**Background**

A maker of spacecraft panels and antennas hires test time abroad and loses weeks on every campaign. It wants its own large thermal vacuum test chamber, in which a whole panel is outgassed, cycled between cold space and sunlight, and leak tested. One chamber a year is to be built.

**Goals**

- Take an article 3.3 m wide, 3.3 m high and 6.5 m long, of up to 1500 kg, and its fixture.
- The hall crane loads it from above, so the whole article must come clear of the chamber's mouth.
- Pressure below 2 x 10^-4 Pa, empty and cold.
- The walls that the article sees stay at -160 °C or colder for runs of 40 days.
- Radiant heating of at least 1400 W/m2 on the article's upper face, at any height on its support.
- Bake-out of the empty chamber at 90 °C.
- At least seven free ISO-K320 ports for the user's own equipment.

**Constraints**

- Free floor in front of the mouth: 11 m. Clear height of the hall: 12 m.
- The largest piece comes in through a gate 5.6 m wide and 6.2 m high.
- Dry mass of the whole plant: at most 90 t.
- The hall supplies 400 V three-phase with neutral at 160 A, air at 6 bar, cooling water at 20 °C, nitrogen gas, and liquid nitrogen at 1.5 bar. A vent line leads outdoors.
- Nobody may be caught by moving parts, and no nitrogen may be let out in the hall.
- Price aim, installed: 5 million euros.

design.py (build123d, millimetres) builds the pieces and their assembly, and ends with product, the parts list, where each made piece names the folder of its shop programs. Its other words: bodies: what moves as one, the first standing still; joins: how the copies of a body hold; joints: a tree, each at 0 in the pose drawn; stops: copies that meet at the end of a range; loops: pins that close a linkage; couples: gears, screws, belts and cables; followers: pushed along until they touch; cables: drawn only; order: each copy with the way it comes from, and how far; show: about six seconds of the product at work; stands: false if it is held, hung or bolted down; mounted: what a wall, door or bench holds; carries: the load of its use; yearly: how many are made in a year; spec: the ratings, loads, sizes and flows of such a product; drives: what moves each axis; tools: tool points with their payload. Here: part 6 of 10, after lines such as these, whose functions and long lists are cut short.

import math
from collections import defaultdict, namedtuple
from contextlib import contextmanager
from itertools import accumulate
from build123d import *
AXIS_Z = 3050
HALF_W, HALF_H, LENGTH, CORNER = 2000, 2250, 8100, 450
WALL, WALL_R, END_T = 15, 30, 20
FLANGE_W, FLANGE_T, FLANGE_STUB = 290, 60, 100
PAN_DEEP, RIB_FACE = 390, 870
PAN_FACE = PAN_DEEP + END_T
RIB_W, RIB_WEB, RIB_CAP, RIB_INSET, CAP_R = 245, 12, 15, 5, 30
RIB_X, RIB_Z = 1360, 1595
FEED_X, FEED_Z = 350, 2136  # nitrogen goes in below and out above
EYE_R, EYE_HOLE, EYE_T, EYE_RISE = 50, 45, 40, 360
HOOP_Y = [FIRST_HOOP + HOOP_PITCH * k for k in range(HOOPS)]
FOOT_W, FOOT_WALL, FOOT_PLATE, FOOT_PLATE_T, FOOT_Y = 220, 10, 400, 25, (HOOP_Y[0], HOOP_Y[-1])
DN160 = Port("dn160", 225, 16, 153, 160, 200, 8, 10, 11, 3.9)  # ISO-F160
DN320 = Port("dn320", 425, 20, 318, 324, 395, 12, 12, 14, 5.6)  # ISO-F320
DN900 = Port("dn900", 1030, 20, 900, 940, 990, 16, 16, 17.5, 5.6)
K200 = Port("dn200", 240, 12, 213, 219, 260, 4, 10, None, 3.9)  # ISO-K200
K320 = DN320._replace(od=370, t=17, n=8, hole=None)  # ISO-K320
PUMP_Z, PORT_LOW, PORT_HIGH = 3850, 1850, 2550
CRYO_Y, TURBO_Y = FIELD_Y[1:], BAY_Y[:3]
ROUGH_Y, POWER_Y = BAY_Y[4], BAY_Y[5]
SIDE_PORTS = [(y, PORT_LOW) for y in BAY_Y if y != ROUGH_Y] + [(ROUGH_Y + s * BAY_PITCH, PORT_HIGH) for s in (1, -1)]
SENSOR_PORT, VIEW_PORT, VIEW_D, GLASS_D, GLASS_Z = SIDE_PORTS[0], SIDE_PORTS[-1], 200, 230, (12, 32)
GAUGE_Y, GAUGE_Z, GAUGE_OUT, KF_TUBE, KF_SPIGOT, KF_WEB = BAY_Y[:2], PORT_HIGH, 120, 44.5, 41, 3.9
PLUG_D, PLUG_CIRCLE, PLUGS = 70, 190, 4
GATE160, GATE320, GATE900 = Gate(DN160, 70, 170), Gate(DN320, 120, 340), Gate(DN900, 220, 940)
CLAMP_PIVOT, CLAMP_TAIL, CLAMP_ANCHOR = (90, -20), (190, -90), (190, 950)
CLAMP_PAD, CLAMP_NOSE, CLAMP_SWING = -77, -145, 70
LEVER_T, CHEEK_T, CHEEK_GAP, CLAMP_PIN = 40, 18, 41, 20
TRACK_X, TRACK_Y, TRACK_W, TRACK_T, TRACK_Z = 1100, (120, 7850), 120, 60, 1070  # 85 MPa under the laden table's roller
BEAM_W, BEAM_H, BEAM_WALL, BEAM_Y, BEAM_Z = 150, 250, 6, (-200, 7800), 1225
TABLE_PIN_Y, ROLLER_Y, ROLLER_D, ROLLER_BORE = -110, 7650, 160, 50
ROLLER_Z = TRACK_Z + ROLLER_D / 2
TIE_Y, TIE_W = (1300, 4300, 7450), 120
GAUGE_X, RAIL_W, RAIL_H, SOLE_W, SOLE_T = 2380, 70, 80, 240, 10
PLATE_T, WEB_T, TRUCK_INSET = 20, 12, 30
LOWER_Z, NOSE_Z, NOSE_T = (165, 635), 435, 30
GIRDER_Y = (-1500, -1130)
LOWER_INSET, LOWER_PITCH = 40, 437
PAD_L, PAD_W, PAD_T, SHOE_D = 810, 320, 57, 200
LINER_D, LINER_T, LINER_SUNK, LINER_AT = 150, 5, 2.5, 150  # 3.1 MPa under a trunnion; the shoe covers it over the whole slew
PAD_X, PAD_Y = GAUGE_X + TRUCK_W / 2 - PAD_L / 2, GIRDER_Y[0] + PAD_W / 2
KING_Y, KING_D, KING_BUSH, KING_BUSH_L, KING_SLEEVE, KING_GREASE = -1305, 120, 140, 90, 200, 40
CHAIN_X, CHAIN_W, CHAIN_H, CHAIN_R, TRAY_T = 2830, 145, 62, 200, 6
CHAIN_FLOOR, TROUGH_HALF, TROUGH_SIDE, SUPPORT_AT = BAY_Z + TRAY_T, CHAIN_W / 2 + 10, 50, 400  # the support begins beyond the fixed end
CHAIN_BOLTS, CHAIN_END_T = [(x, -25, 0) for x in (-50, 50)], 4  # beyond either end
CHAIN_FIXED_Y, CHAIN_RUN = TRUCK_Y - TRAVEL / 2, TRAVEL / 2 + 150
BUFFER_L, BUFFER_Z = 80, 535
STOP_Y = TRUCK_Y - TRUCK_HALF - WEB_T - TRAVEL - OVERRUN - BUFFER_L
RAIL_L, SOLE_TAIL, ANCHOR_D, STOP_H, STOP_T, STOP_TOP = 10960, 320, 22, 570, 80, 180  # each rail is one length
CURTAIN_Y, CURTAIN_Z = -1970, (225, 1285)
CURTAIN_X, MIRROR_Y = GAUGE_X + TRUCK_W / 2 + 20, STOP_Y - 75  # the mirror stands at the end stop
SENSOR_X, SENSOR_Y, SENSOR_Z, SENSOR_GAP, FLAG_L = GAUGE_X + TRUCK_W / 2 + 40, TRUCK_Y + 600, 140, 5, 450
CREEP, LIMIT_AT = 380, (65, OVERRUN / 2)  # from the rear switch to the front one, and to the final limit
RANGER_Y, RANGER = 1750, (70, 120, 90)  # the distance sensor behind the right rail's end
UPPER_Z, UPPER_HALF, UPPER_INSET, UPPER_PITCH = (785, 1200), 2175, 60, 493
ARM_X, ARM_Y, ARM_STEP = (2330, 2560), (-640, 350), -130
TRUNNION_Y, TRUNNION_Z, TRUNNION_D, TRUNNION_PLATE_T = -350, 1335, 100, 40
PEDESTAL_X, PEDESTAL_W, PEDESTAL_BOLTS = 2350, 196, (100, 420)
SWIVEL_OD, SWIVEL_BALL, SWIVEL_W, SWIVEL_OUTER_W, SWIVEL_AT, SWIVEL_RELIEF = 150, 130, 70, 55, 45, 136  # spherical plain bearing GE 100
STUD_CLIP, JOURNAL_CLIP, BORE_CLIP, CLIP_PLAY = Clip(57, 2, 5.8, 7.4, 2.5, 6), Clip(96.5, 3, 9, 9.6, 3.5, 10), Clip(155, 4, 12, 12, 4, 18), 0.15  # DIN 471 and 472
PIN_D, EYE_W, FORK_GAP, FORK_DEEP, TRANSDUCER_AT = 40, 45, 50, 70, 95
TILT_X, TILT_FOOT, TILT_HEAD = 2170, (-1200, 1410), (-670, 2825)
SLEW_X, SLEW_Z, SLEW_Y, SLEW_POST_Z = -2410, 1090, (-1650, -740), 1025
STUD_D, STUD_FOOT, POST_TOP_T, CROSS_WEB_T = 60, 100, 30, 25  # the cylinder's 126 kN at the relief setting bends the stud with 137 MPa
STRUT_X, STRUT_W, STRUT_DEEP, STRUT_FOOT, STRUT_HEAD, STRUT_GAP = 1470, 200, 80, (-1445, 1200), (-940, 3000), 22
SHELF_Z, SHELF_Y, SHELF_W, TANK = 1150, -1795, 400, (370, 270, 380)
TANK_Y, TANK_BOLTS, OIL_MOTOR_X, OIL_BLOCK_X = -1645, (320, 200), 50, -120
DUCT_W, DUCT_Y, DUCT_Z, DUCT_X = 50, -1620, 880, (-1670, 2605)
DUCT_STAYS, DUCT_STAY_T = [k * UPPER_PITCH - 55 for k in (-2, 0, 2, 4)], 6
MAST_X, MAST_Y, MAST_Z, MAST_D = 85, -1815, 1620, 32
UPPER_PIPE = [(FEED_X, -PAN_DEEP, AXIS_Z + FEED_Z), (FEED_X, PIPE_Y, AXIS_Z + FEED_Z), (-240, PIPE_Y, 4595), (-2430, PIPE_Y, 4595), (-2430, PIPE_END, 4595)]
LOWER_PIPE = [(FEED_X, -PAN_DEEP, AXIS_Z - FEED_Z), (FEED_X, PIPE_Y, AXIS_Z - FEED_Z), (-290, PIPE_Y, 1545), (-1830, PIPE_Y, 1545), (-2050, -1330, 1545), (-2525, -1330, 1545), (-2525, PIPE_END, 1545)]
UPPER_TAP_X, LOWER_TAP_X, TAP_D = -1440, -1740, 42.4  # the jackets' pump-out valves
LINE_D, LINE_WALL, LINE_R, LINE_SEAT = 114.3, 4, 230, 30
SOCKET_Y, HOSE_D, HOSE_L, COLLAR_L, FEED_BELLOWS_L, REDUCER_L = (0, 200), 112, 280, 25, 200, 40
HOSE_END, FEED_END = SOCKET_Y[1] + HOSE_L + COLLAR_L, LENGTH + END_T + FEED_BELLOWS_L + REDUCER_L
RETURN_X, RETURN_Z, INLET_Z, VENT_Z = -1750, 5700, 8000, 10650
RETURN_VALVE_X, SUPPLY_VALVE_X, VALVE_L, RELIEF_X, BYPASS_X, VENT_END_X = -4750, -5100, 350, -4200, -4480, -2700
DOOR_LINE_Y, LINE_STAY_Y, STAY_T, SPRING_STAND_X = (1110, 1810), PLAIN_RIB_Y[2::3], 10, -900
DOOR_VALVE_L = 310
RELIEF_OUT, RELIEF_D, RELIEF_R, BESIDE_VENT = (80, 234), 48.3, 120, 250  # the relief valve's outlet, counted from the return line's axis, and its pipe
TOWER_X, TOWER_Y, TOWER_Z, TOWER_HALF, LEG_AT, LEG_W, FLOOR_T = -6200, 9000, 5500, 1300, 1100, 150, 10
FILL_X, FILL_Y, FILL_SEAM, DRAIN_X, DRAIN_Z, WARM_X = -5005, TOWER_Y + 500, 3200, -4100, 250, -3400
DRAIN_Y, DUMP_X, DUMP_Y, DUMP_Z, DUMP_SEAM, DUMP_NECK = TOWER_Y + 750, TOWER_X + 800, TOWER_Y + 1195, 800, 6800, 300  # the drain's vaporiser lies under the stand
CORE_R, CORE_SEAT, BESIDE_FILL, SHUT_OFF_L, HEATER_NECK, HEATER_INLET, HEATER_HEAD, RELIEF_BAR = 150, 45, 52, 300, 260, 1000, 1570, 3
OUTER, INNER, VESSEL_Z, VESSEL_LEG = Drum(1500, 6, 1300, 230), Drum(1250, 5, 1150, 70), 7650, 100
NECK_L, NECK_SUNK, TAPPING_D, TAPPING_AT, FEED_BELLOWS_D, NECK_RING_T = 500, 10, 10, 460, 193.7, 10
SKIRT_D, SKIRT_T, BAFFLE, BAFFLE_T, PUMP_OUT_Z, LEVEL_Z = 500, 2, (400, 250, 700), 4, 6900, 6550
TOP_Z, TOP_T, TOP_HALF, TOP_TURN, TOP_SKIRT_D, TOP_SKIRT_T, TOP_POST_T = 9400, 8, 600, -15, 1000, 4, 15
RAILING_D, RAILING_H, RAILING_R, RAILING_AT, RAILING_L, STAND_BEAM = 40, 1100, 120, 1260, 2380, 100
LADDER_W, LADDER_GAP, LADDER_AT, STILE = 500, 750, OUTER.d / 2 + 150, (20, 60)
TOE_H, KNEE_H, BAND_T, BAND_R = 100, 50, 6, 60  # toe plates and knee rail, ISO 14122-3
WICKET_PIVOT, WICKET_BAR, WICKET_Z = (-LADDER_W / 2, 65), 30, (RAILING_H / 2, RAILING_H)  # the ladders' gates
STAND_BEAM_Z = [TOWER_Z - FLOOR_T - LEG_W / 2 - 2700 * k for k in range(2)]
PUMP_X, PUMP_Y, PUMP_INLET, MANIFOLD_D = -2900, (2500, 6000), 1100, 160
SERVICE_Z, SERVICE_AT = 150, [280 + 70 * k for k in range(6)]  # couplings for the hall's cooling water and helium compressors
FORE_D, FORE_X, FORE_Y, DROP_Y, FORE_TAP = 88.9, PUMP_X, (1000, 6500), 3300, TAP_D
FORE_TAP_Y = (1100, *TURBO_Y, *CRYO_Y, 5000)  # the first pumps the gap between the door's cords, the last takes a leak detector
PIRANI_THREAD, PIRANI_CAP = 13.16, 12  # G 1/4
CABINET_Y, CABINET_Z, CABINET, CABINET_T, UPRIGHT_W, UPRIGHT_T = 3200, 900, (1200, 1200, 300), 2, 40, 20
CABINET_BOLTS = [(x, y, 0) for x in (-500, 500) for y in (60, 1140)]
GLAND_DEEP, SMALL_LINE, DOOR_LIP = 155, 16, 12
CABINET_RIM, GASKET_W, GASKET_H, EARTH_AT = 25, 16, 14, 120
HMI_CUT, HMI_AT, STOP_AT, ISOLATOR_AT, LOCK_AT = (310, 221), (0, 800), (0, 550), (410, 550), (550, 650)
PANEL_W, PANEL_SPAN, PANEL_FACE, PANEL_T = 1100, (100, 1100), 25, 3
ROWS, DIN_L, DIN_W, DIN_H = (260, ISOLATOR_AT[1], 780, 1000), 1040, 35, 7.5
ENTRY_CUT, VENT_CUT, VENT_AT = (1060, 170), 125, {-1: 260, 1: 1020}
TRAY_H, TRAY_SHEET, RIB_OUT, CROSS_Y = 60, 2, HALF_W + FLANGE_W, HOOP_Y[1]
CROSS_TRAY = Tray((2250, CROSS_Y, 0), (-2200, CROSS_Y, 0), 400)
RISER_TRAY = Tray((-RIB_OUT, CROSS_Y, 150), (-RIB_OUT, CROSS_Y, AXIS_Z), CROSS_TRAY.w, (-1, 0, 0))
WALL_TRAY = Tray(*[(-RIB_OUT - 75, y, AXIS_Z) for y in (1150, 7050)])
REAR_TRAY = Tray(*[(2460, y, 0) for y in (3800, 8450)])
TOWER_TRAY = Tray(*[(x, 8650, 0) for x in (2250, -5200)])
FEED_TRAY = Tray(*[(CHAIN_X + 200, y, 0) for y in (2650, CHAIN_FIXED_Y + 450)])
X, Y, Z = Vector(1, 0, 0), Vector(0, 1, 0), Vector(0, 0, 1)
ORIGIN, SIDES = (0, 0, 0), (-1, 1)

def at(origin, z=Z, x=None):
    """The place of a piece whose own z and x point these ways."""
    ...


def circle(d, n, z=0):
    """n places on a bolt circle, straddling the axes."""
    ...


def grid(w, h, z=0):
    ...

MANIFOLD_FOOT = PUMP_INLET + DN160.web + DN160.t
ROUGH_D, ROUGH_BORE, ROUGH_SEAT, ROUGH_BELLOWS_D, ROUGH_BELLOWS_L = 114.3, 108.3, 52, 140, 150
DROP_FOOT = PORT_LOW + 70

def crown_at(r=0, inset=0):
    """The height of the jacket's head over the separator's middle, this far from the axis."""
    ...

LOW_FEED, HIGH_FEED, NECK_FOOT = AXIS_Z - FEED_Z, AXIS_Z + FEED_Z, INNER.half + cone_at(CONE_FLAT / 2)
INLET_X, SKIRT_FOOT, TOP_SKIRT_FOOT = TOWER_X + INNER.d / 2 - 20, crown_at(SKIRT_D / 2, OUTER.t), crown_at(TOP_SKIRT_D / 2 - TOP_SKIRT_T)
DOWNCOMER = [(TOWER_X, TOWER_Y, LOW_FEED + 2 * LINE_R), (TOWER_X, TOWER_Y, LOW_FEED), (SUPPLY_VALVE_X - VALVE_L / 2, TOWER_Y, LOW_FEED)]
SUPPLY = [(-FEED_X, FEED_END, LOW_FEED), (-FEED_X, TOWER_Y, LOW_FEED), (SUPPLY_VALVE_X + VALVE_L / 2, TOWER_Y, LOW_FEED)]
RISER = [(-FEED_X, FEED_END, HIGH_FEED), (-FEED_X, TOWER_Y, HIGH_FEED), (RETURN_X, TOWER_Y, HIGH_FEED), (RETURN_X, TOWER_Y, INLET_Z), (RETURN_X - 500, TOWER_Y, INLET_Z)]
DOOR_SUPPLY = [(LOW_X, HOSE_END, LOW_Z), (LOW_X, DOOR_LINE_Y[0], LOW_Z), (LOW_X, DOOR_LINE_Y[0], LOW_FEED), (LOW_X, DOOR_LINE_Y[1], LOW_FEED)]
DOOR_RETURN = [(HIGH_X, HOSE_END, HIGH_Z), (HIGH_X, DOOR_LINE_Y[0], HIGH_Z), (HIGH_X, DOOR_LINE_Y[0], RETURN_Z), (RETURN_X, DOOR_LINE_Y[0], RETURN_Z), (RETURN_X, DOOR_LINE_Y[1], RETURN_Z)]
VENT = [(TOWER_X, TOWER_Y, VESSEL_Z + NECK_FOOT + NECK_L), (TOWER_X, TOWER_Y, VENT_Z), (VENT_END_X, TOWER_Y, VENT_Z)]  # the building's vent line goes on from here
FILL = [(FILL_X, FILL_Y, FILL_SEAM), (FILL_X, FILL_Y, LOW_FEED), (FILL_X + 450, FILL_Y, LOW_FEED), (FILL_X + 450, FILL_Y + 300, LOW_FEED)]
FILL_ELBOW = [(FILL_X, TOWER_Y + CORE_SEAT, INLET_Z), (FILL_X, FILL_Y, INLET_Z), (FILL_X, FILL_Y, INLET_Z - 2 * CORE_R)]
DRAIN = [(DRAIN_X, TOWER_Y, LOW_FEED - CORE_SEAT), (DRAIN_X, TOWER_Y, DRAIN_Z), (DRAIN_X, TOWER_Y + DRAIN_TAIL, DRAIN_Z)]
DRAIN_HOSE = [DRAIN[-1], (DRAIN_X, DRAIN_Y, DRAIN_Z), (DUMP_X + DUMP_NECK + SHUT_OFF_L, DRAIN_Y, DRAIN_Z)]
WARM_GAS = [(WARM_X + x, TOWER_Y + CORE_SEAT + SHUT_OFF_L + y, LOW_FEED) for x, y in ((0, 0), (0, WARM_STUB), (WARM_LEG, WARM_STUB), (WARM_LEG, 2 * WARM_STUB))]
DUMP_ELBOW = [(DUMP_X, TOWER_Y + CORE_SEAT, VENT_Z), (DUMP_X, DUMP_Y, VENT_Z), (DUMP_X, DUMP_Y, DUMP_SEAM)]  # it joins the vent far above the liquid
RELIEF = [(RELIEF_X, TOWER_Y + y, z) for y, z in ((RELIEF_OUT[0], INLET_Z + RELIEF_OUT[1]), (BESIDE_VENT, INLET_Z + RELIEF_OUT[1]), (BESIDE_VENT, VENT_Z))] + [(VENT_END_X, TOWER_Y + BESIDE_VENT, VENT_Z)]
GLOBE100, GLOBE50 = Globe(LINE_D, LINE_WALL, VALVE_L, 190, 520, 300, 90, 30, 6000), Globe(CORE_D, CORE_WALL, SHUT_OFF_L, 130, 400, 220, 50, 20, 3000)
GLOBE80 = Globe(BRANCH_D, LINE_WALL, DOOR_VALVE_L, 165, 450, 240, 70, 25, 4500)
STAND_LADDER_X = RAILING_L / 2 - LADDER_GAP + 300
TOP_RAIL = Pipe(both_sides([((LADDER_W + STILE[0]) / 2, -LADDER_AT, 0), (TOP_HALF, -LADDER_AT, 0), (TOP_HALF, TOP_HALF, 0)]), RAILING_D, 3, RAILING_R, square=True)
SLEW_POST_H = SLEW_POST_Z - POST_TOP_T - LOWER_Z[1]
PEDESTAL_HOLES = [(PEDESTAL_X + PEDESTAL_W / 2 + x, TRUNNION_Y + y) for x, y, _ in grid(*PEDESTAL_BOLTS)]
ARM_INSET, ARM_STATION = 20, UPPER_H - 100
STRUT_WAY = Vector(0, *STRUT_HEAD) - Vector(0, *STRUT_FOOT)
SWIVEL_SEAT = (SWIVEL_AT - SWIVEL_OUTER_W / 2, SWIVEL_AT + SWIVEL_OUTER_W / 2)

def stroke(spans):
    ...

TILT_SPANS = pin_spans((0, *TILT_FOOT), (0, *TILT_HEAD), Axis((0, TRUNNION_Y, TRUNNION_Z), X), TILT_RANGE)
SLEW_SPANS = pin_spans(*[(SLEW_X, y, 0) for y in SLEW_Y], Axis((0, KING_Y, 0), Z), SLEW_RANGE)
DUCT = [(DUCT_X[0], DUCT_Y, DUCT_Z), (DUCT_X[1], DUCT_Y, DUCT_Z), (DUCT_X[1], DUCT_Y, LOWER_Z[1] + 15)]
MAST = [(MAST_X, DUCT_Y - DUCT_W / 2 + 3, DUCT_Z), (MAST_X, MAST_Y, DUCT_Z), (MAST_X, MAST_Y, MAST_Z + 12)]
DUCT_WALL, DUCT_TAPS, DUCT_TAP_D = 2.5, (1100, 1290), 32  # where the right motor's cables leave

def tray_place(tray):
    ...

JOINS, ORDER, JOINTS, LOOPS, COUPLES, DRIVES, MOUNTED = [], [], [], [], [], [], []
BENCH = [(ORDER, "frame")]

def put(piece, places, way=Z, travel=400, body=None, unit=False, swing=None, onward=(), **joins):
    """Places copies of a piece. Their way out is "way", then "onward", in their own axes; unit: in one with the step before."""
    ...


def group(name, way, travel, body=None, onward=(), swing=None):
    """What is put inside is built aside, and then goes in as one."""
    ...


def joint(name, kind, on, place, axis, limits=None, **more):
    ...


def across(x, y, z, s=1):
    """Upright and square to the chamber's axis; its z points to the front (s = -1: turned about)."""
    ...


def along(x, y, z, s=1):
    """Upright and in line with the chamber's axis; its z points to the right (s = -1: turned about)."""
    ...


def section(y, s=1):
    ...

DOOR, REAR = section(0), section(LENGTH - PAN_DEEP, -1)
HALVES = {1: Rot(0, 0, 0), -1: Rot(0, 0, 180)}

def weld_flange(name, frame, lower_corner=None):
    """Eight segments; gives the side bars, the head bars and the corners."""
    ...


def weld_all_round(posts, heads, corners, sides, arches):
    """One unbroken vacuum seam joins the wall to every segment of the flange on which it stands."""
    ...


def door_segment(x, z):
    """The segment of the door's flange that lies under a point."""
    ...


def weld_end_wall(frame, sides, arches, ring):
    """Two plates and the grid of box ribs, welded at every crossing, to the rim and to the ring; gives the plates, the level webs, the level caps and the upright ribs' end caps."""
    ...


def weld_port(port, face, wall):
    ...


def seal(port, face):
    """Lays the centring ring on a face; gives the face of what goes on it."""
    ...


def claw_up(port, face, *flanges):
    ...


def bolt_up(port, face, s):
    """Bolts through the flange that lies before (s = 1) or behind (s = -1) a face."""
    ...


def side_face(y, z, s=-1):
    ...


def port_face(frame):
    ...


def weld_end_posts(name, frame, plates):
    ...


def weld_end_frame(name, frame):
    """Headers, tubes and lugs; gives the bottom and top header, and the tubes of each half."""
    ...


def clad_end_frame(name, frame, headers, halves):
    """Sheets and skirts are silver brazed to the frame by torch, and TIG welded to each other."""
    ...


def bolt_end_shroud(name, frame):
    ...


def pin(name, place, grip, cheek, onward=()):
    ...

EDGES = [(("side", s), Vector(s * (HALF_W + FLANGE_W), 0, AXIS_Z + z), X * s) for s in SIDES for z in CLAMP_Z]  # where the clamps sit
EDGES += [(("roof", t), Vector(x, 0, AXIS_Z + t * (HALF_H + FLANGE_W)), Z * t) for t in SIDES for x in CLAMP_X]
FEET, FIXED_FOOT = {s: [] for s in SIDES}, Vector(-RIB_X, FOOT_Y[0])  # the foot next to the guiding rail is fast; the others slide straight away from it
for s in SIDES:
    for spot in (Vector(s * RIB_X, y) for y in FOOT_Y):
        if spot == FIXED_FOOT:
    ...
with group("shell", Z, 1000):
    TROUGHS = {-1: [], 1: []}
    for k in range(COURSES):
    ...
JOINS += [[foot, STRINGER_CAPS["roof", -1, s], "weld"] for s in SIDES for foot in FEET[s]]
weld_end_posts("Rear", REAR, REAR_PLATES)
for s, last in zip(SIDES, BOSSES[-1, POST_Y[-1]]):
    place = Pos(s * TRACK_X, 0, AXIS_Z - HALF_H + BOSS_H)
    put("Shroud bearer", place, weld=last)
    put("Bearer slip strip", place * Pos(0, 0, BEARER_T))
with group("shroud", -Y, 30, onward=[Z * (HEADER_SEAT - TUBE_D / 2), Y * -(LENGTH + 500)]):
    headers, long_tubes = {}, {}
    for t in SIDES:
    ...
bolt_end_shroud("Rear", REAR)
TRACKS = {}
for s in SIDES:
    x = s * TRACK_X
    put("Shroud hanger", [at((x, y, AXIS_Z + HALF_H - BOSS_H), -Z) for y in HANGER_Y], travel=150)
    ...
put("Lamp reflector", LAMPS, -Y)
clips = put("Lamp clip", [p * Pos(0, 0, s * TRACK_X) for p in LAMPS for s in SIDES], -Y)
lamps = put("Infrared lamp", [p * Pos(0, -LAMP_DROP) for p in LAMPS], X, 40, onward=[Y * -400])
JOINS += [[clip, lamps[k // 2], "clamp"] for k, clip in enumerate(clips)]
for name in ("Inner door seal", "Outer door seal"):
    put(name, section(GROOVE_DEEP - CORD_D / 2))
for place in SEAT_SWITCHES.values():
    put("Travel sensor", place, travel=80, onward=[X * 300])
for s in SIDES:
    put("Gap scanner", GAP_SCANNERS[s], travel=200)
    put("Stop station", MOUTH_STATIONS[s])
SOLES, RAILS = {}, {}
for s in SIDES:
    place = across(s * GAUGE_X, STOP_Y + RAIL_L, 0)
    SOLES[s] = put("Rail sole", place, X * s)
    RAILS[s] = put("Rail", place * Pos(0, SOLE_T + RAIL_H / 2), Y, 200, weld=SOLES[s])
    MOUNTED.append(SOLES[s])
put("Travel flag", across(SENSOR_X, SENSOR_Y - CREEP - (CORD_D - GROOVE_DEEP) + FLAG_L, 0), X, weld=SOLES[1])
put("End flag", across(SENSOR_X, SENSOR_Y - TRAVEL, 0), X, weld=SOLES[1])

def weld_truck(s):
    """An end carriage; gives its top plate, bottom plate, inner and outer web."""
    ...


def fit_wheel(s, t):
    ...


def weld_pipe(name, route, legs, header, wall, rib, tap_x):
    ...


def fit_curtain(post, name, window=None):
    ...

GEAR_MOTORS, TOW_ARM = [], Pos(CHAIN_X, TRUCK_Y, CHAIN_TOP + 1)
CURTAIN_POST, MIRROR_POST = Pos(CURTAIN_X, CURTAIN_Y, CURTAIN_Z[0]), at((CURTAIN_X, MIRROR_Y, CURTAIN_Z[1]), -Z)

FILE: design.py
with group("door on its carriage", -Y, LENGTH, "carriage"):
    floor = LOWER_Z[0] + PLATE_T
    bottom = put("Lower girder flange", Pos(0, 0, LOWER_Z[0]))
    webs = put("Lower girder web", [across(0, y, floor) for y in (GIRDER_Y[0] + LOWER_INSET + WEB_T, GIRDER_Y[1] - LOWER_INSET)], Y, weld=bottom)
    put("Lower diaphragm", [along(2 * s * LOWER_PITCH - WEB_T / 2, GIRDER_Y[0] + LOWER_INSET + WEB_T, floor) for s in SIDES], Y, 500, weld=[bottom, *webs])
    top = put("Lower girder flange", Pos(0, 0, LOWER_Z[1] - PLATE_T), weld=webs)
    put("Lower stiffener", [along(k * LOWER_PITCH + WEB_T / 2, GIRDER_Y[0] + LOWER_INSET, floor, -1) for k in range(-4, 5)], X, weld=webs[0])
    doubler = put("Girder doubler", Pos(0, 0, LOWER_Z[1]), weld=top)
    put("King pin", Pos(0, KING_Y, LOWER_Z[0]), travel=600, weld=[doubler, bottom])
    TRUCKS, LINERS = {}, []
    for s in SIDES:
        with group(f"{'left' if s < 0 else 'right'} truck", X * s, 500):
            TRUCKS[s] = weld_truck(s)
        JOINS += [[TRUCKS[s][0], top, "weld"], [TRUCKS[s][1], bottom, "weld"], *([TRUCKS[s][2], web, "weld"] for web in webs)]
        pads = [Pos(s * PAD_X, PAD_Y, LOWER_Z[1]) * HALVES[s], Pos(s * GAUGE_X, TRUNNION_Y + LINER_AT, LOWER_Z[1]) * Rot(0, 0, 90)]
        put("Slide pad", pads, weld=TRUCKS[s][0])
        LINERS += [place * Pos(-LINER_AT, 0, PAD_T - LINER_SUNK) for place in pads]
    post = Pos(SLEW_X, SLEW_Y[0], LOWER_Z[1])
    web = put("Slew post web", post * along(-PLATE_T / 2, 0, 0), Y, weld=TRUCKS[-1][0])
    cheeks = put("Slew post cheek", [post * across(0, y, 0) for y in (-80, 80 + PLATE_T)], Y, weld=[web, TRUCKS[-1][0]])
    put("Slew post gusset", post * along(80, -80 - PLATE_T, 0, -1), X, weld=[cheeks[0], TRUCKS[-1][0]])
    cap = put("Slew post top", post * Pos(0, 0, SLEW_POST_H), weld=[*cheeks, web])
    stud = put("Slew stud", Pos(SLEW_X, SLEW_Y[0], SLEW_POST_Z), weld=cap)
    put("Tow arm", TOW_ARM, X, weld=TRUCKS[1][3])
    put("Sensor bracket", Pos(SENSOR_X, SENSOR_Y, LOWER_Z[0]), X, weld=TRUCKS[1][1])
    put("Travel sensor", [Pos(SENSOR_X, SENSOR_Y - y, SENSOR_Z) for y in (0, CREEP)], travel=60)
    put("Limit sensor", Pos(SENSOR_X, SENSOR_Y, SENSOR_Z) * Pos(*LIMIT_AT), travel=60)
    put("Curtain post", CURTAIN_POST, X, weld=TRUCKS[1][0])
    for s in SIDES:
        for t in SIDES:
            fit_wheel(s, t)
    put("Slide liner", LINERS, travel=50)

    with group("upper frame", Z, 700, "upper frame"):
        floor, front = UPPER_Z[0] + PLATE_T, GIRDER_Y[0] + UPPER_INSET
        bottom = put("Upper bottom plate", Pos(0, 0, UPPER_Z[0]))
        webs = put("Upper girder web", [across(0, y, floor) for y in (front + WEB_T, GIRDER_Y[1] - LOWER_INSET)], Y, weld=bottom)
        put("Upper diaphragm", [along(s * STRUT_X - WEB_T / 2, front + WEB_T, floor) for s in SIDES], Y, 500, weld=[bottom, *webs])
        webs += put("Upper side web", [along(x, 0, floor) for x in (-UPPER_HALF, UPPER_HALF - WEB_T)], Y, weld=[bottom, *webs])
        cross = [put("Arm cross web", across(0, ARM_Y[0] + ARM_INSET + (1 + s) * CROSS_WEB_T / 2, floor, s), Y, weld=[bottom, web]) for s, web in zip(SIDES, webs[2:])]
        middles = (ARM_X[0] + ARM_INSET + WEB_T / 2, ARM_X[1] - ARM_INSET - WEB_T / 2)
        for s, web in zip(SIDES, cross):
            arm = put("Arm web", [along(s * x - WEB_T / 2, 0, floor) for x in middles], Y, weld=[bottom, web])
            webs += [*arm, put("Arm end plate", across(0, ARM_Y[1] + (s - 1) * WEB_T / 2, floor, s), Y, weld=[bottom, *arm])]
        UPPER_TOP = put("Upper top plate", Pos(0, 0, UPPER_Z[1] - PLATE_T), weld=webs + cross)
        put("Upper stiffener", [along(k * UPPER_PITCH + WEB_T / 2, front, floor, -1) for k in range(-4, 5) if k], X, weld=webs[0])
        sleeve = put("King sleeve", Pos(0, KING_Y, UPPER_Z[0] - 10), travel=500, weld=[UPPER_TOP, bottom])
        slew_lug = put("Slew lug", Pos(SLEW_X, SLEW_Y[1], SLEW_Z - FORK_GAP / 2 - 25) * HALVES[-1], Y, weld=cross[0])
        clevises = put("Tilt clevis", [along(s * TILT_X - FORK_GAP / 2 - 50, *TILT_FOOT) for s in SIDES], Y, weld=UPPER_TOP)
        shelf = put("Tank shelf", Pos(0, TANK_Y, SHELF_Z - 10), -Y, weld=webs[0])
        put("Shelf gusset", [along(s * 115 + WEB_T / 2, front, SHELF_Z - 10, -1) for s in SIDES], X, weld=[shelf, webs[0]])
        under = DUCT_Z - DUCT_W / 2 - DUCT_STAY_T
        brackets = put("Duct bracket", [Pos(x, 0, under) for x in DUCT_STAYS], -Y, weld=webs[0])
        duct = put("Cable duct", Pos(DUCT[0]), -Y, weld=brackets)
        conduit = put("Conduit", Pos(MAST[0]), -Y, weld=duct)
        put("Duct grommet", [Pos(x, DUCT_Y, DUCT_Z - DUCT_W / 2) for x in DUCT_TAPS], -Z, 30, snap=duct)
        for end, way in ((DUCT[0], -X), (DUCT[-1], -Z)):
            put("Duct edge trim", at(end, way), travel=30, glue=duct)
        put("Slide shoe", [place * Pos(0, 0, LINER_T) for place in LINERS], -Z, weld=bottom)
        put("King bush", Pos(0, KING_Y, UPPER_Z[0] - 10), -Z, press=sleeve)
    put("Grease nipple", Pos(KING_GREASE, KING_Y, UPPER_Z[1] + 11), travel=30)
    put("King pin cap", Pos(0, KING_Y, UPPER_Z[1] + 11))
    put("Bolt m16x40", Pos(0, KING_Y, UPPER_Z[1] + 26), travel=50)

    with group("door", Z, 1200, "door"):
        DOOR_SIDES, DOOR_HEADS, DOOR_CORNERS = weld_flange("Door flange", DOOR)
        arches = {t: put("Door rim arch", section(-FLANGE_T) * half) for t, half in HALVES.items()}
        rims = {s: put("Door rim side", DOOR * half * along(HALF_W, 0, 0), Y, weld=arches.values()) for s, half in HALVES.items()}
        weld_all_round(DOOR_SIDES, DOOR_HEADS, DOOR_CORNERS, rims, arches)
        DOOR_PLATES, level_webs, level_caps, _ = weld_end_wall(DOOR, rims, arches, door_segment)
        put("Nameplate", DOOR * Pos(0, 0, RIB_FACE), weld=level_caps[1])
        tilt_lugs, trunnions = {}, {}
        for s in SIDES:
            eye = across(s * (RIB_X - RIB_W / 2 - EYE_R), (1 + s) * EYE_T / 2 - PAN_FACE, AXIS_Z + HALF_H + WALL + EYE_RISE, s)
            put("Lifting eye", eye, Y, weld=[arches[1], DOOR_PLATES[s]])
            place = along(s * (HALF_W + FLANGE_W), TRUNNION_Y, TRUNNION_Z, s)
            trunnions[s] = put("Trunnion" if s < 0 else "Floating trunnion", place, weld=put("Trunnion plate", place, weld=level_caps[0]))
            tilt_lugs[s] = put("Tilt lug", [at((s * TILT_X + x, *TILT_HEAD), X, -Y) for x in (-FORK_GAP / 2 - 25, FORK_GAP / 2)], Y, weld=level_webs[2])
        put("Table lug", [at((x - TRACK_X, TABLE_PIN_Y, BEAM_Z), X, -Z) for x in (-68, 48)], Y, weld=DOOR_PLATES[-1])
        put("Slotted table lug", at((TRACK_X - 20, TABLE_PIN_Y, BEAM_Z), X, -Z), Y, weld=DOOR_PLATES[1])
        DOOR_PORT_FLANGE = weld_port(K200, port_face(DOOR), DOOR_PLATES[-1])
        weld_end_posts("Door", DOOR, DOOR_PLATES)
        with group("door shroud", Y, 1000):
            headers, door_tubes = weld_end_frame("Door", DOOR)
            clad_end_frame("Door", DOOR, headers, door_tubes)
        bolt_end_shroud("Door", DOOR)
        weld_pipe("Upper", UPPER_PIPE, ("stub", "slant", "run", "return"), headers[1], DOOR_PLATES[1], level_caps[2], UPPER_TAP_X)
        weld_pipe("Lower", LOWER_PIPE, ("stub", "slant", "run", "jog", "front", "return"), headers[-1], DOOR_PLATES[1], level_caps[0], LOWER_TAP_X)
        claw_up(K200, port_face(DOOR), DOOR_PORT_FLANGE, put("Blank dn200", seal(K200, port_face(DOOR))))

    BENCH.append((BENCH[-1][0], "upper frame"))
    TILT_WAY = (Vector(0, *TILT_HEAD) - Vector(0, *TILT_FOOT)).normalized()
    TILT_CYLINDERS = []
    for s, side in zip(SIDES, ("left", "right")):
        place = along(s * PEDESTAL_X, TRUNNION_Y, TRUNNION_Z, s)
        with group(f"{side} pedestal", X * s, 400):
            pedestal = put("Trunnion pedestal", place)
            put("Tilt bearing outer ring", place * Pos(0, 0, SWIVEL_AT), -Z)
            put("Tilt bearing inner ring", place * Pos(0, 0, SWIVEL_AT), body="door", unit=True)
            put("Pedestal circlip", place * Pos(0, 0, SWIVEL_SEAT[0] - BORE_CLIP.t - CLIP_PLAY / 2), -Z, 30, snap=pedestal)
        if s < 0:
            put("Trunnion circlip", place * Pos(0, 0, SWIVEL_AT + SWIVEL_W / 2 + CLIP_PLAY / 2), travel=150, body="door", snap=trunnions[s])
        put("Bolt m20x70", [Pos(s * x, y, UPPER_Z[1] + 50) for x, y in PEDESTAL_HOLES], travel=80)
        put("Strut cap", Pos(s * STRUT_X, *STRUT_HEAD), weld=put("Strut", at((s * STRUT_X, *STRUT_FOOT), STRUT_WAY), -Y, weld=UPPER_TOP))
        foot, head = Vector(s * TILT_X, *TILT_FOOT), Vector(s * TILT_X, *TILT_HEAD)
        stance = at(foot, -X, TILT_WAY)
        barrel = put("Tilt cylinder barrel", stance, body=f"{side} tilt barrel", way=Plane(stance).to_local_coords(foot + Y), travel=140, onward=[Z * -200 * s, X * 350, Z * -600 * s])
        TILT_CYLINDERS.append([barrel, put("Tilt cylinder rod", at(head, -X, TILT_WAY), body=f"{side} tilt rod", unit=True)])
        pin("Long pin", at(foot, -X * s), 150, clevises[0 if s < 0 else -1])
        BENCH.append((BENCH[-1][0], "door"))
        pin("Short pin", at(head, -X * s), 100, tilt_lugs[s][s > 0])
        BENCH.pop()
        joint(f"{side} tilt barrel", "hinge", "upper frame", foot, X)
        joint(f"{side} tilt rod", "slide", f"{side} tilt barrel", head, TILT_WAY, stroke(TILT_SPANS))
        LOOPS.append({"between": [f"{side} tilt rod", "door"], "at": head, "axis": X})
    foot, head = (Vector(SLEW_X, y, SLEW_Z) for y in SLEW_Y)
    barrel = put("Slew cylinder barrel", at(foot, Z, Y), body="slew barrel", travel=100, swing={"at": foot, "axis": Z, "angle": 90})
    SLEW_BY = [barrel, put("Slew cylinder rod", at(head, Z, Y), body="slew rod", unit=True)]
    pin("Short pin", at(head, -Z), 100, slew_lug)
    put("Stud circlip", Pos(foot + Z * (EYE_W / 2 + 0.55)), travel=20, body="carriage", snap=stud)
    joint("slew barrel", "hinge", "carriage", foot, Z)
    joint("slew rod", "slide", "slew barrel", head, Y, stroke(SLEW_SPANS))
    LOOPS.append({"between": ["slew rod", "upper frame"], "at": head, "axis": Z})
    put("Oil tank", Pos(0, TANK_Y, SHELF_Z))
    put("Oil pump motor", Pos(OIL_MOTOR_X, TANK_Y, SHELF_Z + TANK[2]), unit=True)
    put("Oil valve block", Pos(OIL_BLOCK_X, TANK_Y, SHELF_Z + TANK[2]), unit=True)
    put("Bolt m12x25", [Pos(0, TANK_Y) * at(p, -Z) for p in grid(*TANK_BOLTS, SHELF_Z - 10)], travel=30)
    put("Junction box", across(MAST_X, MAST_Y, MAST_Z), Y, clamp=conduit)
    ARM_STATIONS = {s: across(s * sum(ARM_X) / 2, ARM_Y[1], UPPER_Z[0] + PLATE_T + ARM_STATION, -1) for s in SIDES}
    put("Stop station", list(ARM_STATIONS.values()))
    BENCH.pop()
    fit_curtain(CURTAIN_POST, "Light curtain bar", "Light curtain window")

    with group("table", Y, 2000, "table"):
        beams = put("Table beam", [across(s * TRACK_X, 0, BEAM_Z) for s in SIDES])
        put("Table tie", [along(BEAM_W / 2 - TRACK_X, y, BEAM_Z) for y in TIE_Y], Y, weld=beams)
        for s, side, beam in zip(SIDES, ("left", "right"), beams):
            put("Table deck", Pos(s * TRACK_X, 0, BEAM_Z + BEAM_H / 2), weld=beam)
            place = at((s * TRACK_X, ROLLER_Y, ROLLER_Z), X * s)
            with group(f"{side} table roller", Z, 50, f"{side} roller", [Y * 400]):
                roller = put("Table roller", place)
                put("Roller bush", place, press=roller)
            pin("Table pin", place, BEAM_W, beam)
            joint(f"{side} roller", "hinge", "table", place.position, X)
            COUPLES.append({"follows": f"{side} roller", "drive": "travel", "between": [roller, TRACKS[s]], "friction": True})
    BENCH.append((BENCH[-1][0], "table"))
    for s, beam in zip(SIDES, beams):
        pin("Table pin", at((s * TRACK_X, TABLE_PIN_Y, BEAM_Z), -X * s), BEAM_W, beam, [X * 800])
    BENCH.pop()

for s in SIDES:
    stop = put("End stop", along(s * GAUGE_X - STOP_T / 2, STOP_Y, SOLE_T), Y, weld=[SOLES[s], RAILS[s]])
    put("Buffer", at((s * GAUGE_X, STOP_Y, BUFFER_Z), Y))
put("Curtain post", MIRROR_POST, X, weld=put("Curtain arm", Pos(CURTAIN_X, MIRROR_Y, CURTAIN_Z[0] + 25), X, weld=stop))
fit_curtain(MIRROR_POST, "Curtain mirror")
END_SCANNER = at((GAUGE_X, STOP_Y - STOP_TOP / 2, SOLE_T + STOP_H), Z, Y)
put("End scanner", END_SCANNER)
MOUNTED.append(put("Position sensor", Pos(GAUGE_X, RANGER_Y), X))
MOUNTED.append(put("Chain tray", Pos(CHAIN_X, CHAIN_FIXED_Y), X))
put("Drag chain", along(CHAIN_X, CHAIN_FIXED_Y, CHAIN_FLOOR), -X, 4500)
put("Bolt m6x10", [Pos(CHAIN_X, CHAIN_FIXED_Y, CHAIN_FLOOR + CHAIN_END_T) * Pos(p) for p in CHAIN_BOLTS], travel=80)
put("Chain end bracket", TOW_ARM, -Y, 100, "carriage")
put("Bolt m6x10", [TOW_ARM * at((x, y, -CHAIN_END_T), -Z) for x, y, _ in CHAIN_BOLTS], travel=80, body="carriage")
MOUNTED.append(put("Chain support", Pos(CHAIN_X, CHAIN_FIXED_Y), X))

CLAMPS = [f"clamp {k + 1}" for k in range(len(EDGES))]
for name, (_, root, out) in zip(CLAMPS, EDGES):
    frame, axis = at(root, out.cross(Y), out), out.cross(Y)
    put("Clamp lever", frame, -Y, 150, body=name)
    put("Pressure screw", frame * across(CLAMP_PAD, -FLANGE_T - 120, 0), travel=130, body=name)
    barrel = put("Clamp cylinder barrel", frame * at((*CLAMP_ANCHOR, 0), Z, -Y), Y, 150, body=f"{name} barrel")
    rod = put("Clamp cylinder rod", frame * at((*CLAMP_TAIL, 0), Z, -Y), body=f"{name} rod", unit=True)
    pivot, anchor, tail = (frame * Pos(*p) for p in (CLAMP_PIVOT, CLAMP_ANCHOR, CLAMP_TAIL))
    for place, owner in ((pivot, name), (anchor, f"{name} barrel"), (tail, name)):
        put("Shoulder screw", place * Pos(0, 0, 60 - CHEEK_GAP / 2), travel=90, body=owner, onward=[X * 150])
    joint(name, "hinge", "frame", pivot.position, axis, [0, CLAMP_SWING])
    joint(f"{name} barrel", "hinge", "frame", anchor.position, axis)
    joint(f"{name} rod", "slide", f"{name} barrel", tail.position, Y)
    LOOPS.append({"between": [f"{name} rod", name], "at": tail.position, "axis": axis})
    DRIVES.append({"joint": name, "by": [barrel, rod], "rated": 620, "peak": 730, "speed": 5, "brake": False})  # one valve fills all sixteen


# ---- Valves, pumps, blanks and gauges
def fit_gate(kind, name, gate, face, newtons, speed):
    """Gives the face of what is bolted to the valve."""
    seat = seal(gate.port, face)
    valve = [put(f"{kind} valve body", seat), put(f"{kind} valve gate", seat, body=name, unit=True)]
    bolt_up(gate.port, face, -1)
    joint(name, "slide", "frame", (seat * Pos(0, 0, gate.face / 2)).position, Z, [0, gate.stroke])
    DRIVES.append({"joint": name, "by": valve, "rated": newtons, "peak": newtons, "speed": speed, "brake": False})
    return seal(gate.port, seat * Pos(0, 0, gate.face))


for k, y in enumerate(CRYO_Y):
    face = fit_gate("Cryo", f"cryo gate {k + 1}", GATE900, side_face(y, PUMP_Z), 4000, 60)
    put("Cryopump", face)
    bolt_up(DN900, face, 1)
put("Service couplings", along(RIB_X + FOOT_W / 2, FOOT_Y[-1], SERVICE_Z), weld=FEET[1][-1])
for k, y in enumerate(TURBO_Y):
    face = fit_gate("Turbo", f"turbo gate {k + 1}", GATE320, side_face(y, PUMP_Z), 1500, 100)
    put("Turbopump case", face)
    bolt_up(DN320, face, 1)
for place, flange in zip(SIDE_PORTS, SIDE_FLANGES):
    face = seal(K320, side_face(*place))
    if place == SENSOR_PORT:
        with group("sensor feedthroughs", -X, 400):
            cover = put("Sensor feedthrough plate", face)
            put("Feedthrough", [face * Pos(p) for p in circle(PLUG_CIRCLE, PLUGS, K320.t)], weld=cover)
    elif place == VIEW_PORT:
        cover = put("Viewport flange", face)
        put("Viewport glass", face, unit=True)
    else:
        cover = put("Blank dn320", face)
    claw_up(K320, side_face(*place), flange, cover)
face = seal(K200, side_face(POWER_Y, PORT_LOW, 1))
with group("power port", X, 400):
    cover = put("Power feedthrough plate", face)
    put("Power feedthrough", face * Pos(0, 0, K200.t), weld=cover)
claw_up(K200, side_face(POWER_Y, PORT_LOW, 1), POWER_FLANGE, cover)
claw_up(K200, port_face(REAR), VENT_FLANGE, put("Vent valve", seal(K200, port_face(REAR))))
for face, stub in zip(GAUGE_FACES, GAUGE_STUBS):
    put("Centring ring kf40", face)
    gauge = put("Vacuum gauge", face * Pos(0, 0, KF_WEB))
    for name, way in (("Gauge clamp jaw", Y), ("Gauge clamp jaw with nut", -Y)):
        put(name, face * Pos(0, 0, KF_WEB / 2), way, 60, onward=[Z * 300], clamp=[stub, gauge])

face = fit_gate("Roughing", "roughing gate", GATE160, side_face(ROUGH_Y, PORT_LOW), 1100, 100)
bellows = put("Roughing bellows", face * Pos(0, 0, DN160.t), weld=put("Reducing flange", face))
collar = put("Roughing collar", face * Pos(0, 0, DN160.t + ROUGH_BELLOWS_L), weld=bellows)
branch = put("Roughing branch", face * Pos(0, 0, DN160.t + ROUGH_BELLOWS_L + COLLAR_L), weld=collar)
bolt_up(DN160, face, 1)
inlets = []
for y in PUMP_Y:
    put("Roughing pumps", Pos(PUMP_X, y, 0), -X)  # it stands on the floor by its own weight
    inlets.append(seal(DN160, Pos(PUMP_X, y, PUMP_INLET)))
manifold = put("Roughing manifold", Pos(PUMP_X, PUMP_Y[0], MANIFOLD_FOOT), -X, weld=[branch, *put("Manifold flange", inlets)])
for face in inlets:
    bolt_up(DN160, face, 1)
drop = put("Foreline drop", Pos(FORE_X, DROP_Y, DROP_FOOT), travel=100, weld=manifold)
brackets = put("Foreline bracket", [across(FORE_X, y + STAY_T / 2, AXIS_Z) for y in HOOP_Y[::2]], -X, weld=STRINGER_CAPS["side", -1, 0])
foreline = put("Foreline", at((FORE_X, FORE_Y[0], AXIS_Z), Y), -Y, 100, weld=[drop, *brackets])
for name, t, y in zip(("Foreline cap", "Foreline gauge cap"), SIDES, FORE_Y):
    put(name, at((FORE_X, y, AXIS_Z), Y * t), weld=foreline)
put("Foreline valve", [Pos(FORE_X, y, AXIS_Z + 36) * HALVES[-1] for y in FORE_TAP_Y], travel=40, weld=foreline)
FORE_GAUGE = at((FORE_X, FORE_Y[1] + PIRANI_CAP, AXIS_Z), Y)
put("Foreline gauge", FORE_GAUGE, travel=100)

put("Riser tray", tray_place(RISER_TRAY), Y, 200, weld=[STRINGER_CAPS["side", -1, k] for k in (-1, 0)])
put("Wall tray", tray_place(WALL_TRAY), Y, 190, onward=[X * 900], weld=[STRINGER_CAPS["side", -1, 0], *brackets])


# ---- Nitrogen: the store's tanks keep the separator half full; liquid falls from it to the bottom headers, and boils its way back.
# To warm up, the two large valves shut, the shrouds drain into a vaporiser whose gas rises to the vent line, and heated gas goes through them and out by the bypass.
# With the door out, the supply valve and the door valve both stand between the separator and the lower coupling, and a check valve closes the upper one.
# The bypass is always open, so shut valves trap no liquid in the shrouds.
def fit_globe(name, globe, place, way, pipes, **path):
    """Each valve stands as its spring leaves it without air or current: shut. Gives the body."""
    kind = {GLOBE100: "Nitrogen", GLOBE80: "Door", GLOBE50: "Isolating"}[globe]
    valve = [put(f"{kind} valve body", place, way, weld=pipes, **path), put(f"{kind} valve plug", place, body=name, unit=True)]
    joint(name, "slide", "frame", place.position + Z * globe.bonnet, Z, [0, globe.lift])
    DRIVES.append({"joint": name, "by": valve, "rated": globe.newtons, "peak": globe.newtons, "speed": 10, "brake": False})
    return valve[0]


branches = {}
for name, route, line, stay, t in (("Lower", DOOR_SUPPLY, "Door supply line", "Supply line stay", -1), ("Upper", DOOR_RETURN, "Door return line", "Return line stay", 1)):
    x, _, z = route[0]
    with group(f"{name.lower()} coupling", Y, 400):
        bracket = put(f"{name} socket bracket", at((x, FLANGE_T / 2, z), Y, -Z), weld=FLANGE_SIDES[-1])
        bellows = put("Line bellows", at((x, SOCKET_Y[1], z), Y), weld=put("Coupling socket", at((x, SOCKET_Y[0], z), Y), weld=bracket))
        collar = put("Bellows collar", at((x, HOSE_END - COLLAR_L, z), Y), weld=bellows)
    stays = [put(stay, across(route[-1][0], y + STAY_T / 2, route[-1][2]), Y * t, 550, onward=[X * 5500], weld=PLAIN_RIBS[t, y]) for y in LINE_STAY_Y]
    branches[t] = put("Door line run", at(Vector(route[-1]) + Y * DOOR_VALVE_L, Y), -Y, 80, weld=stays[-1])  # it slides in the front stay, and draws its bellows out by 15
    place = at(Vector(route[-1]) + Y * DOOR_VALVE_L / 2, Z, Y * t)
    valve = fit_globe("door valve", GLOBE80, place, X, branches[t], travel=900, onward=[Y * -5500]) if t < 0 else put("Door check valve", place, weld=branches[t])
    put(line, Pos(route[0]), travel=150, onward=[X * -1200], weld=[collar, valve])
MOUNTED.append(put("Pipe stand", Pos(SPRING_STAND_X, TOWER_Y)))
lines = {}
for t, name, route in ((-1, "Supply line", SUPPLY), (1, "Riser", RISER)):
    feed = REAR * Pos(FEED_X, t * FEED_Z)
    bellows = put("Feed bellows", feed * Pos(0, 0, PAN_FACE), weld=REAR_PLATES[1])
    reducer = put("Feed reducer", feed * Pos(0, 0, PAN_FACE + FEED_BELLOWS_L), weld=[FEED_PIPES[t], bellows])
    lines[t] = put(name, Pos(route[0]), Y, weld=[reducer, branches[t]])
put("Riser stay", along(STAY_T / 2 - RIB_X, TOWER_Y, HIGH_FEED - LINE_D / 2, -1), -Y, 200, onward=[X * -600], weld=REAR_END_CAPS[1, 1])
lines[1] = put("Riser run", at(RISER[-1], -X, Z), weld=lines[1])
relief = put("Relief valve", Pos(RELIEF_X, TOWER_Y, INLET_Z + 49), weld=lines[1])
VAPORISER = put("Drain vaporiser", Pos(DUMP_X, DRAIN_Y))
MOUNTED.append(VAPORISER)
TOWER = Pos(TOWER_X, TOWER_Y)
QUARTERS = [TOWER * Rot(0, 0, 90 * k) for k in range(4)]
bases = put("Base plate", [q * Pos(-LEG_AT, -LEG_AT) for q in QUARTERS])
legs = [put("Stand leg", q * Pos(-LEG_AT, -LEG_AT, FOOT_PLATE_T), weld=base) for q, base in zip(QUARTERS, bases)]
MOUNTED += bases
frames = [put("Stand beam", [q * along(LEG_W / 2 - LEG_AT, -LEG_AT, z) for z in STAND_BEAM_Z], -X, weld=[legs[k], legs[(k + 1) % 4]]) for k, q in enumerate(QUARTERS)]
beams = [frame[0] for frame in frames]
leg_circle = (OUTER.d + VESSEL_LEG) / 2
joists = put("Stand joist", [TOWER * across(s * leg_circle / math.sqrt(2), LEG_AT - STAND_BEAM / 2, STAND_BEAM_Z[0]) for s in SIDES], Y, weld=beams[::2])
SUPPLY_VALVE, RETURN_VALVE = Pos(SUPPLY_VALVE_X, TOWER_Y, LOW_FEED), Pos(RETURN_VALVE_X, TOWER_Y, INLET_Z)
elbow = put("Downcomer elbow", Pos(DOWNCOMER[0]), -X, 300, weld=fit_globe("supply valve", GLOBE100, SUPPLY_VALVE, Z, lines[-1]))
downcomer = put("Downcomer", Pos(DOWNCOMER[0]), weld=elbow)
deck = put("Stand floor", TOWER * Pos(0, 0, TOWER_Z - FLOOR_T), travel=700, weld=beams + joists)


def fit_ladder(ladder_name, gate, place, climb, travel, onto):
    """The gate comes on its ladder. Gives the ladder."""
    name, pivot = f"{gate.split()[0].lower()} wicket", place * Pos(*WICKET_PIVOT, climb)
    pair = [put(ladder_name, place, -Y, travel, weld=onto), put(gate, pivot, body=name, unit=True)]
    joint(name, "hinge", "frame", pivot.position + Z * WICKET_Z[0], Z, [0, 90], holds_by=pair)
    return pair[0]


fit_ladder("Stand ladder", "Stand gate", TOWER * Pos(STAND_LADDER_X, -TOWER_HALF - STILE[1] / 2), TOWER_Z, 400, frames[0])
railings = [put("Railing" if k else "Short railing", q * Pos(-RAILING_L / 2, -RAILING_AT, TOWER_Z), weld=deck) for k, q in enumerate(QUARTERS)]
put("Stand toe plate", TOWER * Pos(0, 0, TOWER_Z), travel=RAILING_H + TOE_H, weld=[deck, *railings])
put("Knee rail", TOWER * Pos(0, 0, TOWER_Z + (RAILING_H - KNEE_H) / 2), travel=RAILING_H, weld=railings)
DIAGONAL, INLET = TOWER * Rot(0, 0, 45), TOWER * at((0, 0, INLET_Z), X)
ENDS = {t: DIAGONAL * at((0, 0, VESSEL_Z), Z * t) for t in SIDES}
TRANSMITTER = DIAGONAL * across(leg_circle, -VESSEL_LEG / 2, LEVEL_Z)
with group("separator", Z, 1000):  # a vessel in a vacuum jacket; each pipe leaves through a bellows
    heads = {-1: put("Separator head", ENDS[-1] * Pos(0, 0, OUTER.half))}
    skirt = put("Inner skirt", TOWER * Pos(0, 0, VESSEL_Z - SKIRT_FOOT), weld=heads[-1])
    with group("inner vessel", Z, 1000):
        inner = put("Inner shell", TOWER * Pos(0, 0, VESSEL_Z - INNER.half))
        edges = math.sqrt((INNER.d / 2 - INNER.t) ** 2 - (BAFFLE[0] / 2) ** 2)
        put("Inlet baffle", TOWER * at((edges, 0, INLET_Z - BAFFLE[2] / 2), Z, -Y), travel=INNER.half + 100, weld=inner)
        inner_heads = {t: put("Inner head", end * Pos(0, 0, INNER.half), weld=inner) for t, end in ENDS.items()}
        necks = {t: put("Separator neck", end * Pos(0, 0, NECK_FOOT), weld=inner_heads[t]) for t, end in ENDS.items()}
    drum = put("Separator shell", TOWER * Pos(0, 0, VESSEL_Z - OUTER.half), travel=3500, weld=heads[-1])
    inlet = put("Separator inlet", at((INLET_X, TOWER_Y, INLET_Z), X), weld=inner)
    heads[1] = put("Separator head", ENDS[1] * Pos(0, 0, OUTER.half), travel=800, weld=drum)
    ways_out = [(end * Pos(0, 0, crown_at() - NECK_SUNK), heads[t], necks[t]) for t, end in ENDS.items()]
    for place, wall, pipe in ways_out + [(INLET * Pos(0, 0, OUTER.d / 2 - 15), drum, inlet)]:
        bellows = put("Feed bellows", place, travel=800, weld=wall)
        put("Neck ring", place * Pos(0, 0, FEED_BELLOWS_L), travel=600, weld=[bellows, pipe])
    put("Jacket valve", TOWER * at((OUTER.d / 2 - 5, 0, PUMP_OUT_Z), X), weld=drum)
    stilts = [put("Separator leg", q * Rot(0, 0, 45) * Pos(leg_circle, 0, TOWER_Z), X, weld=[drum, deck]) for q in QUARTERS]
    put("Level transmitter", TRANSMITTER, weld=stilts[0])
JOINS += [[inner_heads[-1], skirt, "weld"], [necks[-1], downcomer, "weld"]]
fit_globe("return valve", GLOBE100, RETURN_VALVE, Z, [inlet, lines[1]])
fill = put("Fill line", Pos(FILL[0]), X)
put("Fill line stay", Pos(FILL_X, FILL_Y, STAND_BEAM_Z[1] + LEG_W / 2), travel=600, weld=frames[1][1])
put("Fill elbow", Pos(FILL_ELBOW[0]), Y, weld=[inlet, put("Fill riser", Pos(FILL[0]), weld=fill)])
drain = put("Drain hose", Pos(DRAIN_HOSE[0]), travel=200, weld=put("Drain line", Pos(DRAIN[0]), -Z, 100, weld=lines[-1]))
SHUT_OFFS = [at(Vector(FILL[-1]) + Y * SHUT_OFF_L / 2, Z, Y), Pos(Vector(DRAIN_HOSE[-1]) - X * SHUT_OFF_L / 2), at((WARM_X, TOWER_Y + CORE_SEAT + SHUT_OFF_L / 2, LOW_FEED), Z, Y)]
valves = [fit_globe(f"{name} valve", GLOBE50, *how) for name, *how in zip(("fill", "drain", "warm gas"), SHUT_OFFS, (X, Z, X), (fill, [drain, VAPORISER], lines[-1]))]
HEATER = Pos(WARM_GAS[-1][0], WARM_GAS[-1][1] + HEATER_NECK)
MOUNTED.append(put("Gas heater", HEATER, Y, weld=put("Warm gas line", Pos(WARM_GAS[0]), Y, weld=valves[-1])))
TOP = TOWER * Rot(0, 0, TOP_TURN) * Pos(0, 0, TOP_Z)
skirt = put("Platform skirt", TOWER * Pos(0, 0, VESSEL_Z + TOP_SKIRT_FOOT), travel=600, weld=heads[1])
floor = put("Platform floor", TOP * Pos(0, 0, -TOP_T), weld=skirt)
rungs = fit_ladder("Separator ladder", "Platform gate", TOP * Pos(0, -LADDER_AT, TOWER_Z - TOP_Z), TOP_Z - TOWER_Z, 100, [deck, drum, floor])
put("Platform toe plate", TOP, travel=RAILING_H + TOE_H, weld=floor)
rails = put("Platform rail", [TOP * Pos(0, 0, k * RAILING_H / 2) * Pos(TOP_RAIL.route[0]) for k in (1, 2)], travel=700, weld=rungs)
for k in range(3):
    put("Platform post", TOP * Rot(0, 0, 90 * k) * across(TOP_HALF, TOP_POST_T / 2, 0), -X, 40, onward=[Y * 1200], weld=[floor, *rails])
bypass = put("Vent bypass", Pos(BYPASS_X, TOWER_Y, INLET_Z + LINE_SEAT), weld=lines[1])
vent = put("Vent line", Pos(VENT[0]), travel=1000, weld=[necks[1], bypass])
riser = put("Drain vent riser", Pos(DUMP_X, DUMP_Y, DUMP_Z), travel=TOWER_Z + RAILING_H, weld=VAPORISER)  # the deck guides it
put("Drain vent elbow", Pos(DUMP_ELBOW[0]), Y, weld=[vent, riser])
put("Relief pipe stay", along(VENT_END_X - 300, TOWER_Y + BESIDE_VENT, VENT_Z, -1), -Y, 200, weld=vent)
put("Relief pipe", Pos(RELIEF[0]), travel=100, weld=relief)
OXYGEN_SENSOR = TOWER * along(LEG_AT + LEG_W / 2, LEG_AT, 500)  # low down among the valves, where cold gas gathers
put("Oxygen sensor", OXYGEN_SENSOR, travel=200, weld=legs[2])

# ---- Cable trays on the floor
for name, tray in (("Cross tray", CROSS_TRAY), ("Rear tray", REAR_TRAY), ("Tower tray", TOWER_TRAY), ("Feed tray", FEED_TRAY)):
    MOUNTED.append(put(name, tray_place(tray), Y, 200))

# ---- Control cabinet
BACK = along(RIB_OUT + UPRIGHT_T, CABINET_Y, CABINET_Z)
uprights = put("Cabinet upright", [BACK * Pos(p[0], 0, -UPRIGHT_T) for p in CABINET_BOLTS[::2]], weld=[STRINGER_CAPS["side", 1, k] for k in (-1, 0)])
SHELL_EARTH = BACK * at((CABINET_BOLTS[0][0], 2 * EARTH_AT, -UPRIGHT_T), -Z)
put("Earth stud", SHELL_EARTH, travel=10, onward=[Plane(SHELL_EARTH).to_local_coords(SHELL_EARTH.position - Z * 900)], weld=uprights[0])
HINGES = [BACK * at((-CABINET[0] / 2 - 8, y, CABINET[2] + 0.5), Y) for y in (200, CABINET[1] - 200)]
VENTS = {s: BACK * at((s * CABINET[0] / 2, y, CABINET[2] / 2), X * s, Z) for s, y in VENT_AT.items()}
DOOR_FACE = CABINET[2] + DOOR_LIP + CABINET_T
BODY_EARTH = BACK * at((CABINET_T - CABINET[0] / 2, EARTH_AT, CABINET[2] - 100), X)
DOOR_EARTH = BACK * at((100 - CABINET[0] / 2, EARTH_AT, DOOR_FACE - CABINET_T), -Z)
LAYOUT = [
    ("Terminal strip", 0, -210), ("Air valve island", 0, 255), ("Air dump valve", 0, 445), ("Breaker bank", 1, -110), ("Isolator", 1, ISOLATOR_AT[0]),
    ("Contactor bank", 2, -250), ("Lamp controller", 2, 260),
    *[("Inverter", 3, 135 * k - 450) for k in range(2)], ("Power supply", 3, -180), ("Safety relay", 3, -40), ("Controller", 3, 250),
]
with group("cabinet", X, 500):
    case = put("Cabinet body", BACK)
    floor = put("Cabinet floor", BACK * across(0, 0, 0), weld=case)
    put("Cabinet roof", BACK * across(0, CABINET[1], 0, -1), weld=case)
    put("Hinge pin half", HINGES, -X, weld=case)
    put("Earth stud", BODY_EARTH, travel=30, weld=case)
    rails = put("Din rail", [BACK * Pos(0, y, PANEL_FACE) for y in ROWS], weld=put("Mounting plate", BACK, weld=case))  # spot welds
    for name, row, x in LAYOUT:
        put(name, BACK * Pos(x, ROWS[row], PANEL_FACE + DIN_H), snap=rails[row])
    put("Cable entry", BACK * across(0, -CABINET_T, GLAND_DEEP), travel=60, snap=floor)
    put("Filter fan", VENTS[-1], travel=100, snap=case)
